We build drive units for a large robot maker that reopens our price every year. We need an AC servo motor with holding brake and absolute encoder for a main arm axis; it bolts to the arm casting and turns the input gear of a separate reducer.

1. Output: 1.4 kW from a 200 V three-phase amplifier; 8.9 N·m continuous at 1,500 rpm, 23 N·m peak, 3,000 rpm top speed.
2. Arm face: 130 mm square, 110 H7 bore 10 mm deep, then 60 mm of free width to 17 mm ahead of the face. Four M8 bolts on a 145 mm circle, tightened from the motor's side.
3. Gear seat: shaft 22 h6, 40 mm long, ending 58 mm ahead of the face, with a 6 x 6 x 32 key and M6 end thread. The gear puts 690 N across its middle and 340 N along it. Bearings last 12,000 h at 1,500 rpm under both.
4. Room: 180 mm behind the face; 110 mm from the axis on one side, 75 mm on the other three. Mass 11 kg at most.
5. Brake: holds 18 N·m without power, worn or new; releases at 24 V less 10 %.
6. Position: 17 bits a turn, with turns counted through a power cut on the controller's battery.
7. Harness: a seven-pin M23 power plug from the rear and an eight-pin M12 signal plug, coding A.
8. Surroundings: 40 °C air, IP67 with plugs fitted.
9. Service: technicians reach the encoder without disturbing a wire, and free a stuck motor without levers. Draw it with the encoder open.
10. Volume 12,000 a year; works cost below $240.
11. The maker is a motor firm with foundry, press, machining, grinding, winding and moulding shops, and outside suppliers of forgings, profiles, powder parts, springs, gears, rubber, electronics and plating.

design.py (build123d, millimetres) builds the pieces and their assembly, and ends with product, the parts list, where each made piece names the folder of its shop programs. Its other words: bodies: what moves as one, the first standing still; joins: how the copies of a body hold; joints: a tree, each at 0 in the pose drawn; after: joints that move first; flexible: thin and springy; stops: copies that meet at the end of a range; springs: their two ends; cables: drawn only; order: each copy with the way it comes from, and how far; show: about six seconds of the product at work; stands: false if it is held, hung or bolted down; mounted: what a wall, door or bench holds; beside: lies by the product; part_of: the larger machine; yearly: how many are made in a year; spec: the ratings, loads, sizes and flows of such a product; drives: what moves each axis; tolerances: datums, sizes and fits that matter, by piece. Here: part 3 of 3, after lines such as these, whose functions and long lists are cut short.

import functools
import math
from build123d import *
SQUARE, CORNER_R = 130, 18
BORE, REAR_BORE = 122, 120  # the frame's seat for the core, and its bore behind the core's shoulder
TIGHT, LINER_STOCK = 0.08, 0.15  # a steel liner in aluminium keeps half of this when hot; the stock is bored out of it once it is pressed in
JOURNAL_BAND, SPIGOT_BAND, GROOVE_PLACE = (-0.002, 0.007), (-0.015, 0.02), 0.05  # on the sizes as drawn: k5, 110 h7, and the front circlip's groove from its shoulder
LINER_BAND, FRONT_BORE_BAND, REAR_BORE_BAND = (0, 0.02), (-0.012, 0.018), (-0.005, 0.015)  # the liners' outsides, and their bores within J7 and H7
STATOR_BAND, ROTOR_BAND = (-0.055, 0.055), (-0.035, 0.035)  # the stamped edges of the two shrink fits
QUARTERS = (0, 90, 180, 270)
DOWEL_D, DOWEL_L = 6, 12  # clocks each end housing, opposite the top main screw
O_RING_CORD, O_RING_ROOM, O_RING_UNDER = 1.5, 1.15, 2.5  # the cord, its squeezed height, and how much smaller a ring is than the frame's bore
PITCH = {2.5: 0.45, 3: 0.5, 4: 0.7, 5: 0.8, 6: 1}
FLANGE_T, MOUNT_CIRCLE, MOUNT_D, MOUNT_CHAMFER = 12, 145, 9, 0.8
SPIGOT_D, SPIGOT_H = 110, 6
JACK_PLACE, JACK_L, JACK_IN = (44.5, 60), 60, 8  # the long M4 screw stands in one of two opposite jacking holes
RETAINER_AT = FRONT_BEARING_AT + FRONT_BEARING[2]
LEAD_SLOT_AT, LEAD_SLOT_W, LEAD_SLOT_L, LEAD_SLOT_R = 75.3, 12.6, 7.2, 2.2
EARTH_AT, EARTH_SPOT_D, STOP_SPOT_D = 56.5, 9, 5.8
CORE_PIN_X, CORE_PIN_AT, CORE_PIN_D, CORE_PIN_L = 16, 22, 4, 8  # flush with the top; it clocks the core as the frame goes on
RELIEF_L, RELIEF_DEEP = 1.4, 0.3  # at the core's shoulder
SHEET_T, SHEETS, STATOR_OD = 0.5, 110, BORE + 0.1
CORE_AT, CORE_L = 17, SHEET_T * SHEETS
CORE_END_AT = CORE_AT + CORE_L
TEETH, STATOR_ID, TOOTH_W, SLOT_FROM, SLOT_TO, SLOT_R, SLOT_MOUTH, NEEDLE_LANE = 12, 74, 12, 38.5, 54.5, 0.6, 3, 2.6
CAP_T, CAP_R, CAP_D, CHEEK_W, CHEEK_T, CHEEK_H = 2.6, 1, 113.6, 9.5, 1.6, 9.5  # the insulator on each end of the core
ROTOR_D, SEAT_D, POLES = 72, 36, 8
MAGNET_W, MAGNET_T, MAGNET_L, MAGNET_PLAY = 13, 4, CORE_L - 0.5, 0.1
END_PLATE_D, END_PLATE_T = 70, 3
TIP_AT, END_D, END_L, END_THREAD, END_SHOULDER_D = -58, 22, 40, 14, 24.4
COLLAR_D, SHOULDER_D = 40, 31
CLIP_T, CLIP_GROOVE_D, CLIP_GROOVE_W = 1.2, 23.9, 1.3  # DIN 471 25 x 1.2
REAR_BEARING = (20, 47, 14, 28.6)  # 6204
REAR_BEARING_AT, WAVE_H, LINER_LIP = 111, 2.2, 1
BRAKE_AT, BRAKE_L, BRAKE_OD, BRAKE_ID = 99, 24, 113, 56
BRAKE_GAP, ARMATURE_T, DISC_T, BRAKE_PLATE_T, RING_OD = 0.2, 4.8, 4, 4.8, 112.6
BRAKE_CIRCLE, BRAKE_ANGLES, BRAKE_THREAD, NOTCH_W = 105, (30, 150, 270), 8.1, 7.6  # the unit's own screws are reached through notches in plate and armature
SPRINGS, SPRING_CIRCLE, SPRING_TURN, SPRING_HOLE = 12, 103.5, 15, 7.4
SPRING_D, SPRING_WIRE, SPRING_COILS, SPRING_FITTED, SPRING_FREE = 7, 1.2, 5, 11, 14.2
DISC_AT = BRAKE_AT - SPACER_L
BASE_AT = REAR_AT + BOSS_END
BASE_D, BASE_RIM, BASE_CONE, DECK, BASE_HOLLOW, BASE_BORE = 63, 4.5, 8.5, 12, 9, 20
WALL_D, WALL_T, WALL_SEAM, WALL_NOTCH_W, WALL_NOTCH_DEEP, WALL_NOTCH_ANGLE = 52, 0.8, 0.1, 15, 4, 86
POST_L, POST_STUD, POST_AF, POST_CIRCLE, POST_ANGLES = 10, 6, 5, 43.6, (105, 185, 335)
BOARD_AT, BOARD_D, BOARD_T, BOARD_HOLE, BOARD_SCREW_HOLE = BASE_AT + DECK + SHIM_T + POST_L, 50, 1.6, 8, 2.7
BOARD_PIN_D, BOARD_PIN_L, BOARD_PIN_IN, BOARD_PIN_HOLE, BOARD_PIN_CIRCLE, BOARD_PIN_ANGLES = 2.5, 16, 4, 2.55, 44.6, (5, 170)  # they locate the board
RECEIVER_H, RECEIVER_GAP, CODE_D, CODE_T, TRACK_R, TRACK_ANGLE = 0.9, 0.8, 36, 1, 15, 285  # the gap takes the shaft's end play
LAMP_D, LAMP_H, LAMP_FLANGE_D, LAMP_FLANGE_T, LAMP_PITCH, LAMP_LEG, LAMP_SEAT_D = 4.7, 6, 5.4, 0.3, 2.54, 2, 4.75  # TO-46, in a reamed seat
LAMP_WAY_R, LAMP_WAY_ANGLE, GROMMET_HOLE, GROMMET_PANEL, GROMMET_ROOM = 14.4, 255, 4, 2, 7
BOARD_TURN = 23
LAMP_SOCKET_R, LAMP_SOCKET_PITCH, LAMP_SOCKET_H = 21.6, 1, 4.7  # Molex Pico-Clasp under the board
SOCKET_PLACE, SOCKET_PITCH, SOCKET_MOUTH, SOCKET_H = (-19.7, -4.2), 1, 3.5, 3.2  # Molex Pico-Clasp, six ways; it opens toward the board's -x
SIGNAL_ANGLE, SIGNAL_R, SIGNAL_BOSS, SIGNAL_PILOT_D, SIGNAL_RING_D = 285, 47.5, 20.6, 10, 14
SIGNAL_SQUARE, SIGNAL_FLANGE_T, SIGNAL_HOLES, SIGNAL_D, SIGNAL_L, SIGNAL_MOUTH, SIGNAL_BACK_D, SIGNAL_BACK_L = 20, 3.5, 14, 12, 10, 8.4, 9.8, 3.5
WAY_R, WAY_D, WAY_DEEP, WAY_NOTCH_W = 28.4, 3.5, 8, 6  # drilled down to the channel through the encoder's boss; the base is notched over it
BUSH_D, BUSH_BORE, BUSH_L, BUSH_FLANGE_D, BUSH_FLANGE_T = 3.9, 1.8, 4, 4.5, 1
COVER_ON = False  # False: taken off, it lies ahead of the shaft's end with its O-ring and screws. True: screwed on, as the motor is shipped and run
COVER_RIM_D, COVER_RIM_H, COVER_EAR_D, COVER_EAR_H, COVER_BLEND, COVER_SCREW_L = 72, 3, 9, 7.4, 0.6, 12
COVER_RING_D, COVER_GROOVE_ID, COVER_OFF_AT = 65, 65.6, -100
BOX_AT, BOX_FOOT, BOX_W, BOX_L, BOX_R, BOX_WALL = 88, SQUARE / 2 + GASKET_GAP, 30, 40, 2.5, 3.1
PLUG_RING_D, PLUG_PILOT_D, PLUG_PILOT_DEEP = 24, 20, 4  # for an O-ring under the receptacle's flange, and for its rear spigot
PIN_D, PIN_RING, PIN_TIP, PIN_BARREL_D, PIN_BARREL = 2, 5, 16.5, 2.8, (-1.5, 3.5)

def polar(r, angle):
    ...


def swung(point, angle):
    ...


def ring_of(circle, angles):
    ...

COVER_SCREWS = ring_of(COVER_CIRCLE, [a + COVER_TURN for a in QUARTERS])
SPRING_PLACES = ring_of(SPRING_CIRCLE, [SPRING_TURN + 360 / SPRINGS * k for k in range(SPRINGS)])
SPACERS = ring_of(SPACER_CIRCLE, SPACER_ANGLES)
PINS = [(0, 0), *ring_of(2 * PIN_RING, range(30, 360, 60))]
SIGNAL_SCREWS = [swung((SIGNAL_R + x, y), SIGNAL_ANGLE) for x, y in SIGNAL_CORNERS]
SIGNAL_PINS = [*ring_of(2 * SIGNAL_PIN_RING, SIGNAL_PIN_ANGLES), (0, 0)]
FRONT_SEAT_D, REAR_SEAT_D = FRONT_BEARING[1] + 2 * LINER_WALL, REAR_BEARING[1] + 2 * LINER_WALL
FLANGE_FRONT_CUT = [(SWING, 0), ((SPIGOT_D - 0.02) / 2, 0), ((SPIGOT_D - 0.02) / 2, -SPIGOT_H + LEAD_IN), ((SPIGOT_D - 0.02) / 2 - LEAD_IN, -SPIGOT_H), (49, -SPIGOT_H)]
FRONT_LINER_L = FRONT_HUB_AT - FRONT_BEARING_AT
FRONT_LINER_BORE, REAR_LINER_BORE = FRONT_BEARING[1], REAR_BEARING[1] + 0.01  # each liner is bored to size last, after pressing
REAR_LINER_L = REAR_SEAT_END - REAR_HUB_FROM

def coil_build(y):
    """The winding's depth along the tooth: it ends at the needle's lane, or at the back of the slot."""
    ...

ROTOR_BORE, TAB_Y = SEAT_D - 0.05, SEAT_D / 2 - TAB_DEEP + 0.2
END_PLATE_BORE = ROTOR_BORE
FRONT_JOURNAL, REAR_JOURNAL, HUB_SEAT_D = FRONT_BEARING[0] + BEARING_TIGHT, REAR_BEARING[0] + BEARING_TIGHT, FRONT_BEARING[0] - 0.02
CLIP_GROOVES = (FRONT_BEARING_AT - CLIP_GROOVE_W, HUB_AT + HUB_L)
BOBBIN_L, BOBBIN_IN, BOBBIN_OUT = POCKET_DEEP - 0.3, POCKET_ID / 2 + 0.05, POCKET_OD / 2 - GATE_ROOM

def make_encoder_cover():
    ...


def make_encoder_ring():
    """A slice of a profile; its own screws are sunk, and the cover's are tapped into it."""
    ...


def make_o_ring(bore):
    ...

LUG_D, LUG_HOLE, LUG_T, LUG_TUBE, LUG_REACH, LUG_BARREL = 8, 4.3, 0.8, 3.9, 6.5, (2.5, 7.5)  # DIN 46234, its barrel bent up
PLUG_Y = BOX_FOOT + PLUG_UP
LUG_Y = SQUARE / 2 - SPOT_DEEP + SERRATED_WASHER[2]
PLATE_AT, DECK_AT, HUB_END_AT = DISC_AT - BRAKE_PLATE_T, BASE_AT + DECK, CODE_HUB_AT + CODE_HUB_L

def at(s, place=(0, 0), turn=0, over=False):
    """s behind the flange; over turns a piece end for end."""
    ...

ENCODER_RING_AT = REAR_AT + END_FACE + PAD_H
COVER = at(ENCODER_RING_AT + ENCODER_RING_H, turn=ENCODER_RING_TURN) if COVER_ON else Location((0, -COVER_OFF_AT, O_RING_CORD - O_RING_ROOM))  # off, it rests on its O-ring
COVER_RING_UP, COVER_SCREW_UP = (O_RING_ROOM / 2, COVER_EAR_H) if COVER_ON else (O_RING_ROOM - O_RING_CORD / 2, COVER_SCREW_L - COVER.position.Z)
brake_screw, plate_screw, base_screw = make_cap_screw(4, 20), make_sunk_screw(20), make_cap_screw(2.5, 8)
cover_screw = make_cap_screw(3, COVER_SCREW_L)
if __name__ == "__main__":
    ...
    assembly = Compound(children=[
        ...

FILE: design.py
        *[at(BASE_AT + SIGNAL_FLANGE_T, p) * base_screw for p in SIGNAL_SCREWS],  # Signal screw
        at(ENCODER_RING_AT) * make_encoder_ring(),  # Encoder ring-1
        at(ENCODER_RING_AT + O_RING_ROOM / 2) * make_o_ring(COVER_RING_D),  # Ring O-ring-1
        *[at(ENCODER_RING_AT + COVER_EAR_H, p) * cover_screw for p in COVER_SCREWS],  # Ring screw
        COVER * make_encoder_cover(),  # Encoder cover-1
        COVER * Pos(0, 0, COVER_RING_UP) * make_o_ring(COVER_RING_D),  # Cover O-ring-1
        *[COVER * Pos(*p, COVER_SCREW_UP) * cover_screw for p in COVER_SCREWS],  # Cover screw
    ])


# ================================================================ product
def spot(x, y, s):
    return [round(x, 3), round(-s, 3), round(y + SQUARE / 2, 3)]


def way(x, y, s):
    return [round(x, 3), round(-s, 3), round(y, 3)]


def copies(name, count):
    return [f"{name}-{k + 1}" for k in range(count)]


FRONT, REAR, UP = way(0, 0, -1), way(0, 0, 1), way(0, 1, 0)
BLACK = "#17181b paint"
RECEPTACLE = "circular power receptacle M23 x 1, flange mount, 7 crimp pins 2 mm, 30 A, 300 V, earth pin bonded to the shell"


def made(folder, material, finish, **more):
    return {"folder": folder, "material": material, "finish": finish, **more}


def screw(name, finish="blackened steel"):
    return {"bought": name, "finish": finish}


def thread(d, start, end, male=False, pitch=None):
    return {"male": male, "d": d, "pitch": pitch or PITCH[d], "from": list(start), "to": list(end)}


def sized(d, z, band):
    return {"at": [d / 2, 0, z], "size": band}


def put(names, side=None, travel=None, **more):
    return {"put": [names] if isinstance(names, str) else names, **({"from": side, "travel": travel} if side else {}), **more}


def stacked(name, side, travel):
    return [put(n, side, travel) for n in copies(name, SHEETS)]


def bonded(name):
    sheets = copies(name, SHEETS)
    return [[a, b, "glue"] for a, b in zip(sheets, sheets[1:])]


def bends(d, corners):
    """The stations of a wire through (x, y, s) corners."""
    points = [Vector(c) for c in corners]
    legs = [(b - a).normalized() for a, b in zip(points, points[1:])]
    stations = [(points[0], legs[0])]
    for corner, before, after in zip(points[1:], legs, legs[1:]):
        reach = BEND * d * math.tan(math.radians(before.get_angle(after)) / 2)
        stations += [(corner - before * reach, before), (corner + after * reach, after)]
    return [*stations, (points[-1], legs[-1])]

def wire(d, finish, stations):
    return {"d": d, "finish": finish, "through": [["stator", spot(*p), way(*v)] for p, v in stations]}


PHASE_D, LINK_D, BRAKE_LEAD_D, LAMP_LEAD_D, BEND = 2.4, 1.8, 1.3, 0.8, 3.2  # a bend's radius in diameters
LINK_R, LINK_FROM, LINK_AT = (47, 44.5, 42), (255, 225, 195), CORE_END_AT + 8.7  # U, V and W each keep a circle over the coils
GUTTER_R, LEAD_OFF = 58.4, PHASE_D / 2 + 0.05  # the phase leads lie behind the yoke, and rise through the slot in two rows
CRIMP_AT = BOX_AT + PIN_BARREL[0]


def coil_end(r, angle, d):
    return (*polar(r, angle), CORE_END_AT + CAP_T + coil_build(r) + d / 2)


def link(r, start, end):
    """A sleeved wire over the coils' ends, clockwise from one coil to another."""
    heading = lambda a: (*polar(1, a - 90), 0)
    over = [((*polar(r, a), LINK_AT), heading(a)) for a in range(start - 15, end, -15)]
    return wire(LINK_D, "#e8dfb8 plastic", [(coil_end(r, start - 3, LINK_D), heading(start)), *over, (coil_end(r, end + 3, LINK_D), heading(end))])


def phase_lead(coil, row, pin, colour):
    """From the back of a coil out between the cheeks, along the gutter to the top, and up to its pin."""
    side, bend, s, (pin_x, pin_y) = 1 if coil < 90 else -1, BEND * PHASE_D, LEAD_SLOT_AT + row * LEAD_OFF, PINS[pin]
    station = lambda r, a, at: ((*polar(r, a), at), (*polar(1, a + side * 90), 0))
    rise = math.degrees(math.acos(side * (LEAD_OFF + bend) / (GUTTER_R + bend)))
    upright = polar(GUTTER_R + bend, rise)[1]
    start = [station(SLOT_TO + LEAD_OFF, coil + side * 8, LEAD_SLOT_AT + LEAD_OFF), station(GUTTER_R, coil + side * 22, LEAD_SLOT_AT + LEAD_OFF)]
    gutter = [station(GUTTER_R, a, s) for a in (*range(coil + side * 37, round(rise) - side * 5, side * 15), rise)]
    return wire(PHASE_D, colour, [*start, *gutter, *bends(PHASE_D, [(side * LEAD_OFF, upright, s), (side * LEAD_OFF, upright + 1.2, s), (pin_x, PLUG_Y + pin_y, s), (pin_x, PLUG_Y + pin_y, CRIMP_AT)])])


def brake_lead(side):
    """Through the notches of the brake, under the housing's wall, and up the slot ahead of the phases."""
    r, x, s, (pin_x, pin_y) = BRAKE_CIRCLE / 2 + 0.5, 0.7 * side - 1.9, LEAD_SLOT_AT - 1.8, PINS[2 - side]
    corners = [(side, BOBBIN_OUT, BRAKE_AT + 4), (side, r, BRAKE_AT + 4), (side, r, DISC_AT + 1), (x, BRAKE_OD / 2, PLATE_AT - 2), (x, BRAKE_OD / 2, s),
               (x, PLUG_Y - 7, s), (pin_x, PLUG_Y + pin_y, s), (pin_x, PLUG_Y + pin_y, CRIMP_AT)]
    return wire(BRAKE_LEAD_D, "yellow plastic", bends(BRAKE_LEAD_D, corners))


def earth_lead():
    s, top = EARTH_AT + LUG_REACH, PLUG_Y + PIN_RING
    return wire(PHASE_D, "green plastic", bends(PHASE_D, [(0, LUG_Y + LUG_BARREL[1], s), (0, top, s), (0, top, CRIMP_AT)]))


def lamp_lead(side, colour):
    leg, up = polar(TRACK_R + side * LAMP_PITCH / 2, TRACK_ANGLE), swung((LAMP_WAY_R + 0.45 * side, -0.45 * side), LAMP_WAY_ANGLE)
    plug, tip, end = swung((LAMP_SOCKET_R, -side * LAMP_SOCKET_PITCH / 2), LAMP_WAY_ANGLE), BASE_AT + BASE_HOLLOW - LAMP_LEG, BOARD_AT - LAMP_SOCKET_H
    return wire(LAMP_LEAD_D, colour, bends(LAMP_LEAD_D, [(*leg, tip), (*leg, tip - 3), (*up, tip - 3), (*up, DECK_AT + 3.2), (*plug, end - 2.6), (*plug, end)]))


SIGNAL_LEAD_D, SIGNAL_LEAD_PITCH, SIGNAL_LEAD_AT = 0.6, 1, 125  # AWG 28 in ETFE; the bundle's middle in the channel
SIGNAL_LEAD_ROUND, SIGNAL_LEAD_OUT = ring_of(WALL_D + 6, (262, 240)), WALL_D / 2 + 2  # outside the encoder's wall
# By the socket's pin: colour, the receptacle's pin, and the wire's angle in the bush
SIGNAL_LEADS = [("red", 3, 270), ("black", 1, 210), ("orange", 5, 330), ("grey", 0, 150), ("blue", 4, 30), ("white", 2, 90)]


def signal_lead(k):
    """From the receptacle along the channel, up through the bush, round the encoder's wall and over its rim into the socket"""
    colour, pin, angle = SIGNAL_LEADS[k]
    (u, v), (pin_u, pin_v), row = polar(SIGNAL_LEAD_D, angle), SIGNAL_PINS[pin], (2.5 - k) * SOCKET_PITCH
    start, bush = swung((SIGNAL_R + pin_u, pin_v), SIGNAL_ANGLE), swung((WAY_R + u, v), SIGNAL_ANGLE)
    out, mouth = [swung((x, SOCKET_PLACE[1] + row), BOARD_TURN) for x in (-SIGNAL_LEAD_OUT, SOCKET_PLACE[0] - SOCKET_MOUTH)]
    low, high, top = SIGNAL_LEAD_AT + u, DECK_AT + k * SIGNAL_LEAD_PITCH, BOARD_AT + BOARD_T + SOCKET_H / 2
    corners = [(*start, BASE_AT - SIGNAL_BACK_L), (*start, low), (*bush, low), (*bush, high), *[(*p, high) for p in SIGNAL_LEAD_ROUND], (*out, high), (*out, top), (*mouth, top)]
    return wire(SIGNAL_LEAD_D, colour + " plastic", bends(SIGNAL_LEAD_D, corners))


MIDDLE = SHEETS // 2
FRONT_RINGS = ["Front bearing outer ring-1", "Front bearing inner ring-1"]
LOCKED = [("Front screw", 4, "Frame-1"), ("Main screw", 4, "Frame-1"), ("Lid screw", 4, "Frame-1"), ("Retainer screw", 4, "Front flange-1"), ("Brake screw", 3, "Rear housing-1"),
          ("Base screw", 4, "Rear housing-1"), ("Plate screw", 6, "Brake body-1"), ("Hub screw", 1, "Shaft-1"), ("Receptacle screw", 4, "Connector box-1"), ("Board post", 3, "Encoder base-1"),
          ("Signal screw", 4, "Rear housing-1"), ("Ring screw", 4, "Rear housing-1"), *[("Cover screw", 4, "Encoder ring-1")] * COVER_ON]
REAR_RINGS = ["Rear bearing outer ring-1", "Rear bearing inner ring-1"]

product = {
    "name": "Robot AC servo motor 1.4 kW with brake and absolute encoder",
    "yearly": 12000,
    "pieces": {
        "Front flange": made("front_flange", "aluminium A380", BLACK),
        "Frame": made("frame", "aluminium 6063-T6", BLACK),
        "Rear housing": made("rear_housing", "aluminium A380", BLACK),
        "Front liner": made("front_liner", "steel C45", "steel"),
        "Rear liner": made("rear_liner", "steel C45", "steel"),
        "Bearing retainer": made("bearing_retainer", "steel DC01", "zinc steel"),
        "Stator sheet": made("stator_sheet", "electrical steel M400-50A", "steel"),
        "Insulator": made("insulator", "PBT-GF30 V0", "#d9d2a0 plastic"),
        "Slot liner": made("slot_liner", "PET", "#eeeadc plastic"),  # polyester slot film, class B
        "Slot wedge": made("slot_wedge", "PBT-GF30 V0", "#d9d2a0 plastic"),
        "Shaft": made("shaft", "steel C45", "steel"),
        "Rotor sheet": made("rotor_sheet", "electrical steel M400-50A", "steel"),
        "Rotor plate": made("rotor_plate", "stainless steel 304", "stainless steel"),
        "Brake hub": made("brake_hub", "sintered steel", "steel"),
        "Brake body": made("brake_body", "mild steel S235", "zinc steel"),
        "Brake bobbin": made("brake_bobbin", "PBT-GF30 V0", "black plastic"),
        "Brake spring": made("brake_spring", "spring steel", "steel"),
        "Armature": made("armature", "mild steel S235", "steel"),
        "Friction disc": made("friction_disc", "bakelite", "#2f5a34 plastic"),  # a fibre-filled phenolic lining with a friction of 0.35
        "Spacer": made("spacer", "free-cutting steel 11SMnPb30", "zinc steel"),
        "Brake plate": made("brake_plate", "mild steel S235", "steel"),
        "Encoder base": made("encoder_base", "aluminium 6061-T6", "aluminium"),
        "Encoder wall": made("encoder_wall", "steel DC01", "nickel"),
        "Code hub": made("code_hub", "free-cutting steel 11SMnPb30", "blackened steel"),
        "Encoder board": made("encoder_board", "FR4", "green"),
        "Encoder cover": made("encoder_cover", "aluminium A380", BLACK),
        "Encoder ring": made("encoder_ring", "aluminium 6063-T6", BLACK),
        "Connector box": made("connector_box", "aluminium A380", BLACK),
        "Box lid": made("box_lid", "aluminium A380", BLACK),
        "Foot gasket": made("foot_gasket", "rubber NBR", "black rubber"),
        "Lid gasket": made("lid_gasket", "rubber NBR", "black rubber"),
        "Stator coil": {"bought": "enamelled copper wire 0.95, class H, 56 turns", "material": "copper", "finish": "copper", "grams": 57},
        "Brake coil": {"bought": "enamelled copper wire 0.425, 680 turns, brake coil 24 V 26 W", "material": "copper", "finish": "copper", "grams": 228},
        "Magnet": {"bought": f"NdFeB block magnet N42SH {MAGNET_L} x {MAGNET_W} x {MAGNET_T}", "material": "neodymium", "finish": "nickel", "grams": 21.3},
        "Front bearing outer ring": {"bought": "BEARING 6205"},
        "Front bearing inner ring": {"bought": "BEARING 6205"},
        "Rear bearing outer ring": {"bought": "BEARING 6204"},
        "Rear bearing inner ring": {"bought": "BEARING 6204"},
        "Wave washer": {"bought": "wave spring washer for bearing 6204, 46.6 x 39.2 x 0.6, 3.5 high when free, 90 N at 2.2", "material": "spring steel", "finish": "bright steel", "grams": 2.3, "flexible": True},
        "Shaft seal": {"bought": "rotary shaft seal 25 x 40 x 7, type A, nbr", "material": "rubber", "finish": "black rubber", "grams": 11.8},
        "O-ring": {"bought": f"ORING {BORE - O_RING_UNDER}x{O_RING_CORD}", "material": "rubber NBR", "finish": "black rubber"},
        "Rear O-ring": {"bought": f"ORING {REAR_BORE - O_RING_UNDER}x{O_RING_CORD}", "material": "rubber NBR", "finish": "black rubber"},
        "Circlip": {"bought": "shaft circlip DIN 471 25 x 1.2, groove 23.9 x 1.3", "material": "spring steel", "finish": "blackened spring steel", "grams": 1.8, "flexible": True},
        "Output key": {"bought": "parallel key DIN6885 A 6 x 6 x 32, steel C45", "material": "steel C45", "finish": "bright steel", "grams": 8.7},
        "Brake key": {"bought": "parallel key DIN6885 A 8 x 7 x 20, steel C45", "material": "steel C45", "finish": "bright steel", "grams": 8},
        "Dowel": {"bought": f"ISO2338 {DOWEL_D}x{DOWEL_L}"},
        "Core pin": {"bought": f"ISO2338 {CORE_PIN_D}x{CORE_PIN_L}", "finish": "bright steel"},
        "Code disc": {"bought": "glass code disc 36 x 12 x 1, three nonius tracks in chrome", "material": "glass", "finish": "clear", "grams": 2.3},
        "Encoder lamp": {"bought": "infrared point-source LED 850 nm, 50 mA, TO-46 can with a collimating glass lens, beam 3 degrees", "material": "steel can, glass lens", "finish": "nickel", "grams": 0.3},
        "Board pin": {"bought": f"ISO2338 {BOARD_PIN_D}x{BOARD_PIN_L}"},
        "Post shim": {"bought": "shim ring 3 x 6 x 0.5, steel, DIN 988", "material": "steel strip, cold rolled", "finish": "steel", "grams": 0.08},
        "Hub washer": {"bought": "ISO7089 M3"},
        "Grommet": {"bought": "rubber grommet for a 4 mm hole, 4 x 2.5, 2 mm panel", "material": "rubber", "finish": "black rubber", "grams": 0.1, "flexible": True},
        "Board post": {"bought": "male-female hexagon standoff M2.5 x 10 + 6, 5 across flats, brass", "material": "brass", "finish": "nickel", "grams": 1.8,
                       "threads": [thread(2.5, (0, 0, 0), (0, 0, -POST_STUD), male=True), thread(2.5, (0, 0, POST_L), (0, 0, POST_L - 5))]},
        "Receptacle": {"bought": RECEPTACLE, "material": "aluminium shell, plastic insert", "finish": "#1b1c1e paint", "grams": 18},
        "Receptacle pin": {"bought": RECEPTACLE, "material": "brass", "finish": "silver", "grams": 0.6},
        "Receptacle O-ring": {"bought": f"ORING {PLUG_PILOT_D}x{O_RING_CORD}", "material": "rubber NBR", "finish": "black rubber"},
        "Signal receptacle": {"bought": "circular connector M12 A, 8 pins, male, square flange 20 x 20, screened, 30 V, 2 A, IP67, 105 C, with six potted leads AWG 28 and a Molex Pico-Clasp 501330-0600 plug",
                              "material": "zinc shell, plastic insert", "finish": "nickel", "grams": 14},
        "Signal O-ring": {"bought": f"ORING {SIGNAL_PILOT_D}x{O_RING_CORD}", "material": "rubber NBR", "finish": "black rubber"},
        "Lead bush": {"bought": f"wire seal for a {WAY_D} mm hole, bore {BUSH_BORE}, {BUSH_L + BUSH_FLANGE_T} long, 150 C", "material": "rubber FKM", "finish": "black rubber", "grams": 0.08},
        "Cover O-ring": {"bought": f"ORING {COVER_RING_D}x{O_RING_CORD}", "material": "rubber NBR", "finish": "black rubber"},
        "Ring O-ring": {"bought": f"ORING {COVER_RING_D}x{O_RING_CORD}", "material": "rubber NBR", "finish": "black rubber"},
        "Earth lug": {"bought": "ring terminal DIN 46234 2.5 mm2, M4, angled 90 degrees", "material": "copper, tinned", "finish": "tin", "grams": 0.8},
        "Serrated washer": {"bought": "serrated lock washer M4, DIN 6798 A, 4.3 x 8 x 0.5", "material": "spring steel", "finish": "zinc steel", "grams": 0.14},
        "Lock washer": {"bought": "spring lock washer M4, DIN 127 B, 4.1 x 7.6 x 0.9", "material": "spring steel", "finish": "zinc steel", "grams": 0.19},
        "Main screw": screw("ISO4762 M6x30"),
        "Front screw": screw("ISO4762 M6x16"),
        "Long screw": screw(f"ISO4762 M4x{JACK_L}", "zinc steel"),
        "Retainer screw": screw("ISO10642 M3x8"),
        "Brake screw": screw("ISO4762 M4x20"),
        "Plate screw": screw("ISO10642 M3x20"),
        "Base screw": screw("ISO4762 M2.5x8", "zinc steel"),
        "Hub screw": screw("ISO4762 M3x12"),
        "Board screw": screw("ISO7045 M2.5x6", "brass"),
        "Earth screw": screw("ISO7045 M4x6", "zinc steel"),
        "Lid screw": screw("ISO7380 M3x35", "zinc steel"),
        "Receptacle screw": screw("ISO7045 M2.5x6", "nickel"),
        "Signal screw": screw("ISO4762 M2.5x8", "zinc steel"),
        "Cover screw": screw(f"ISO4762 M3x{COVER_SCREW_L}"),
        "Ring screw": screw(f"ISO4762 M3x{COVER_SCREW_L}"),
    },
    "bodies": {
        "stator": ["Frame-1"],
        "rotor": ["Shaft-1", *copies("Rotor plate", 2), *copies("Rotor sheet", SHEETS), *copies("Magnet", 2 * POLES), *copies("Circlip", 2), "Output key-1", "Brake key-1", "Brake hub-1",
                  FRONT_RINGS[1], REAR_RINGS[1], "Code hub-1", "Code disc-1", "Hub washer-1", "Hub screw-1"],
        "armature": ["Armature-1"],
        "disc": ["Friction disc-1"],
    },
    "joins": [
        ["Front liner-1", "Front flange-1", "press"], ["Rear liner-1", "Rear housing-1", "press"], ["Shaft seal-1", "Front flange-1", "press"],
        *[[d, "Frame-1", "press"] for d in (*copies("Dowel", 2), "Core pin-1")],
        *bonded("Stator sheet"), *bonded("Rotor sheet"),  # bonding varnish, baked
        # The frame goes on hot, with retaining compound, until its shoulder meets the core. Of the 0.1, 0.02 is still tight with the frame at 85 C and the core at 95.
        *[[s, "Frame-1", "press"] for s in copies("Stator sheet", SHEETS - math.ceil(RELIEF_L / SHEET_T))], [f"Stator sheet-{SHEETS}", "Frame-1", "glue"],
        *[[c, i, "glue"] for c in copies("Stator coil", TEETH) for i in copies("Insulator", 2)],  # impregnating varnish, here and below
        ["Insulator-1", "Stator sheet-1", "glue"], ["Insulator-2", f"Stator sheet-{SHEETS}", "glue"],
        *[[liner, other, "glue"] for liner, wedge in zip(copies("Slot liner", TEETH), copies("Slot wedge", TEETH)) for other in (wedge, f"Stator sheet-{MIDDLE}")],
        *[[p, "Shaft-1", "press"] for p in (*copies("Rotor sheet", SHEETS), *copies("Rotor plate", 2), FRONT_RINGS[1], REAR_RINGS[1], "Output key-1", "Brake key-1")],  # sheets and plates go on warm
        *[[m, f"Rotor sheet-{MIDDLE}", "glue"] for m in copies("Magnet", 2 * POLES)],  # each is glued along its whole pocket
        ["Brake coil-1", "Brake bobbin-1", "linked"], ["Brake bobbin-1", "Brake body-1", "glue"],  # potted
        *[[p, "Receptacle-1", "press"] for p in copies("Receptacle pin", len(PINS))],  # they clip into an insert, which is drawn as one with the shell
        *[[p, "Encoder base-1", "press"] for p in copies("Board pin", 2)],
        ["Lead bush-1", "Rear housing-1", "press"],  # epoxy fills it between the wires and beds them in the channel, so no dust of the brake reaches the encoder
        ["Encoder wall-1", "Encoder base-1", "glue"], ["Encoder lamp-1", "Encoder base-1", "glue"], ["Code disc-1", "Code hub-1", "glue"],
        # Anaerobic sealant locks the screws, and seals those whose holes are tapped right through
        *[[s, tapped, "glue"] for name, count, tapped in LOCKED for s in copies(name, count)],
    ],
    "joints": [
        {"name": "shaft", "type": "hinge", "on": "stator", "moves": "rotor", "at": spot(0, 0, 0), "axis": FRONT, "after": {"brake": BRAKE_GAP}},
        {"name": "brake", "type": "slide", "on": "stator", "moves": "armature", "at": spot(0, 0, BRAKE_AT), "axis": REAR, "range": [0, BRAKE_GAP]},
        {"name": "disc", "type": "slide", "on": "rotor", "moves": "disc", "at": spot(0, 0, DISC_AT), "axis": REAR, "range": [0, BRAKE_GAP], "after": {"brake": BRAKE_GAP}},
    ],
    "stops": [{"joint": "brake", "at": 0, "between": ["Armature-1", "Friction disc-1"]}, {"joint": "brake", "at": BRAKE_GAP, "between": ["Armature-1", "Brake body-1"]}],
    "springs": [{"copy": c, "from": ["armature", spot(*p, BRAKE_AT - BRAKE_GAP)], "to": ["stator", spot(*p, BRAKE_AT - BRAKE_GAP + SPRING_FITTED)]} for c, p in zip(copies("Brake spring", SPRINGS), SPRING_PLACES)],
    # Two paths of 112 turns a phase link 0.109 Wb cold: 168 V between lines at 3,000 rpm. With the magnets at 115 C, 10.6 A give 8.9 N m and 29 A give 23 N m.
    # A phase has 0.22 ohm cold. At 7.5 A/mm2 the hot copper loses 102 W, iron and brake 45 W: on a 400 mm plate at 40 C the frame reaches 85 C and the winding 115 C.
    "drives": [{"joint": "shaft", "by": [f"Stator sheet-{MIDDLE}", f"Rotor sheet-{MIDDLE}"], "rated": 8.9, "peak": 23, "speed": 18000, "brake": True}],
    # The servo amplifier with its fuses and overload trip, the brake's switch and suppressor, the encoder's battery and the stop circuit are in the robot's controller.
    # 200 V three-phase, 10.6 A and 29 A at the peak: the three lower pins, 2 mm2 leads, four coils a phase in two parallel paths, each path to a star point.
    # 24 V, 1.1 A: the two upper side pins and the yellow pair to the brake coil. A stop cuts this and the three phases, and the springs brake.
    # Earth: the top pin, which is bonded to the shell, and on to a lug under an M4 screw of its own on a bare seat of the frame. The middle pin is spare.
    # The box is earthed by the shell's flange on its bare face and by its bare stops on the frame, the lid by its four screws on bare seats.
    # 5 V, 0.15 A (red, black), the 3.6 V battery (orange, grey) and the RS-485 pair (blue, white): six pins of the signal receptacle, and three twisted pairs to a keyed plug in the encoder board's socket.
    # The receptacle's other two pins are spare, and its shell takes the cable's screen to the housing's bare seat. The lamp's two leads plug in under the board.
    # The leads are tied down, and long enough to draw out the receptacle and to lift the board; they are drawn by their shortest way, without the board's plugs
    "cables": [
        phase_lead(165, 1, 4, "red plastic"), phase_lead(45, 1, 6, "white plastic"), phase_lead(15, -1, 5, "blue plastic"),
        *[link(r, start - turn, start - turn - 90) for r, start in zip(LINK_R, LINK_FROM) for turn in QUARTERS[:3]],  # the middle link of each phase feeds its second path
        link(LINK_R[2], 255, 225), link(LINK_R[2], 225, 195), link(LINK_R[0], 345, 315), link(LINK_R[0], 315, 285),  # the two star points
        brake_lead(-1), brake_lead(1), earth_lead(), lamp_lead(1, "red plastic"), lamp_lead(-1, "black plastic"),
        *[signal_lead(k) for k in range(len(SIGNAL_LEADS))],
    ],
    # The motor is built upright, on its rear housing, so the wave washer stays in its seat
    "order": [
        put("Rear housing-1"), put("Rear liner-1", FRONT, 55),  # housing and flange each go back on the lathe with their liner, and are washed
        # The signal leads are laid in the channel and passed up its hole and through the loose bush one by one; the bush is pressed in, and their crimped contacts are clipped into the plug
        put("Signal O-ring-1", REAR, 10), put("Signal receptacle-1", REAR, 10), put(copies("Signal screw", 4), REAR, 20), put("Lead bush-1", REAR, 10),
        put("Wave washer-1", FRONT, 55),
        # A mandrel centres the disc while the plate is screwed down; the springs then keep it there
        {"group": "brake", "steps": [
            put("Brake bobbin-1"), put("Brake coil-1", in_place="wound"), put("Brake body-1", REAR, 25), put(copies("Brake spring", SPRINGS), FRONT, 15), put("Armature-1", FRONT, 15),
            put(copies("Spacer", len(SPACERS)), FRONT, 15), put("Friction disc-1", FRONT, 15), put("Brake plate-1", FRONT, 15), put(copies("Plate screw", len(SPACERS)), FRONT, 25)]},
        put("@brake", FRONT, 50), put(copies("Brake screw", 3), FRONT, 45), put("Rear O-ring-1", FRONT, 10),
        {"group": "stator", "steps": [
            put("Stator sheet-1"), *stacked("Stator sheet", REAR, 5)[1:], put(copies("Slot liner", TEETH), REAR, 65), put("Insulator-1", FRONT, 10), put("Insulator-2", REAR, 10),
            put(copies("Stator coil", TEETH), in_place="wound"), put(copies("Slot wedge", TEETH), REAR, 70),
            {"group": "frame", "steps": [put("Frame-1"), put("Core pin-1", UP, 10), put("Dowel-1", FRONT, 15), put("Dowel-2", REAR, 15)]}, put("@frame", REAR, 80)]},
        put("@stator", FRONT, 25), put(copies("Main screw", 4), REAR, 60),  # the brake's leads are passed up the slot and drawn taut as it sinks
        # Both bearings go on with the shaft standing on the press's anvil: on the brake hub's shoulder for the front one, on its output end for the rear one
        {"group": "rotor", "steps": [
            put("Shaft-1"), put("Rotor plate-1", REAR, 140), *stacked("Rotor sheet", REAR, 140), *[put(copies("Magnet", 2 * POLES)[side::2], REAR, 140) for side in (0, 1)], put("Rotor plate-2", REAR, 90),
            {"group": "front", "steps": [
                put("Front flange-1"), put("Front liner-1", REAR, 30), put(FRONT_RINGS, REAR, 30), put("Bearing retainer-1", REAR, 15), put(copies("Retainer screw", 4), REAR, 20), put("O-ring-1", REAR, 10)]},
            put("@front", FRONT, 80), put("Circlip-1", FRONT, 60),  # a sleeve bears on the inner ring, through the flange's throat
            put("Brake key-1", UP, 10), put("Brake hub-1", REAR, 70), put("Circlip-2", REAR, 50), put(REAR_RINGS, REAR, 45)]},
        put("@rotor", FRONT, 150),  # on a guide; the rear bearing centres the hub before it meets the disc, and the shaft is turned until the splines drop in
        put(copies("Front screw", 4), FRONT, 30), put("Shaft seal-1", FRONT, 55), put("Output key-1", UP, 10),
        put("Serrated washer-1", UP, 10), put("Earth lug-1", UP, 10), put("Lock washer-1", UP, 10), put("Earth screw-1", UP, 10),
        put("Foot gasket-1", UP, 10), put("Connector box-1", UP, 15), put("Receptacle O-ring-1", REAR, 10),
        # The leads are drawn out through the box's hole and their crimped pins clipped into the receptacle in the open; the slack goes back into the box
        put(["Receptacle-1", *copies("Receptacle pin", len(PINS))], REAR, 15), put(copies("Receptacle screw", 4), REAR, 25),
        put("Lid gasket-1", UP, 10), put("Box lid-1", UP, 10), put(copies("Lid screw", 4), UP, 40),
        {"group": "base", "steps": [put("Encoder base-1"), put("Grommet-1", REAR, 10), put("Encoder lamp-1", FRONT, 20), put(copies("Board pin", 2), REAR, 10)]},
        put("@base", REAR, 25), put(copies("Base screw", 4), REAR, 30),
        put(copies("Post shim", 3), REAR, 15), put(copies("Board post", 3), REAR, 15),  # the hub is tried on its taper and gauged from the deck to pick the shims
        {"group": "code", "steps": [put("Code hub-1"), put("Code disc-1", REAR, 5)]},
        put("@code", REAR, 20), put("Hub washer-1", REAR, 10), put("Hub screw-1", REAR, 20), put("Encoder board-1", REAR, 10), put(copies("Board screw", 3), REAR, 10), put("Encoder wall-1", REAR, 20),
        {"group": "ring", "steps": [put("Encoder ring-1"), put("Ring O-ring-1", FRONT, 5)]}, put("@ring", REAR, 50), put(copies("Ring screw", 4), REAR, 30),
        # The signal lead is plugged in and the encoder's zero is set before the cover goes on
        {"group": "cover", "steps": [put("Encoder cover-1"), put("Cover O-ring-1", FRONT if COVER_ON else way(0, -1, 0), 5)]},
        put("@cover", REAR if COVER_ON else FRONT, 50), put(copies("Cover screw", 4), REAR if COVER_ON else UP, 40),
        put("Long screw-1", REAR, 12),
    ],
    "tolerances": {
        "Shaft": {"datums": [[(FRONT_JOURNAL + SHOULDER_D) / 4, 0, RETAINER_AT], [FRONT_JOURNAL / 2, 0, 0]],
                  "features": [sized(END_D, TIP_AT + END_L / 2, "h6"), sized(FRONT_JOURNAL, 0, JOURNAL_BAND), sized(SEAT_D, CORE_AT + CORE_L / 2, "js6"),
                               sized(REAR_JOURNAL, REAR_BEARING_AT + REAR_BEARING[2] / 2, JOURNAL_BAND), {"at": [(FRONT_JOURNAL + CLIP_GROOVE_D) / 4, 0, CLIP_GROOVES[0]], "place": GROOVE_PLACE}]},
        "Front flange": {"features": [sized(2 * FLANGE_FRONT_CUT[1][0], -SPIGOT_H / 2, SPIGOT_BAND)]},
        "Front liner": {"features": [sized(FRONT_SEAT_D + TIGHT, FRONT_LINER_L / 2, LINER_BAND), sized(FRONT_LINER_BORE, FRONT_LINER_L / 2, FRONT_BORE_BAND)]},
        "Rear liner": {"features": [sized(REAR_SEAT_D + TIGHT, REAR_LINER_L / 2, LINER_BAND), sized(REAR_LINER_BORE, REAR_LINER_L / 2, REAR_BORE_BAND)]},
        "Stator sheet": {"features": [sized(STATOR_OD, SHEET_T / 2, STATOR_BAND)]},
        "Rotor sheet": {"features": [sized(ROTOR_BORE, SHEET_T / 2, ROTOR_BAND)]},
        "Rotor plate": {"features": [sized(END_PLATE_BORE, END_PLATE_T / 2, "JS7")]},
    },
    "show": [{"move": {"brake": BRAKE_GAP}, "seconds": 0.5}, {"move": {"shaft": 720}, "seconds": 2.5}, {"move": {"shaft": 0}, "seconds": 2.5}, {"move": {"brake": 0}, "seconds": 0.5}],
    "spec": {"grams": 10000, "size": [SQUARE, None, None], "mates": [["Front flange-1", f"PCD {MOUNT_CIRCLE}"]], "volts": 200, "watts": 1400,
             "loads": [{"on": "Shaft-1", "newtons": 690, "way": way(0, -1, 0), "at": spot(0, 0, TIP_AT + END_L / 2)}, {"on": "Shaft-1", "newtons": 340, "way": REAR, "at": spot(0, 0, TIP_AT)},
                       {"joint": "shaft", "newton_metres": 23}]},
    "stands": False, "mounted": ["Front flange-1"], "part_of": "industrial robot arm",
    "beside": [] if COVER_ON else ["Encoder cover-1", "Cover O-ring-1", *copies("Cover screw", 4)],
}
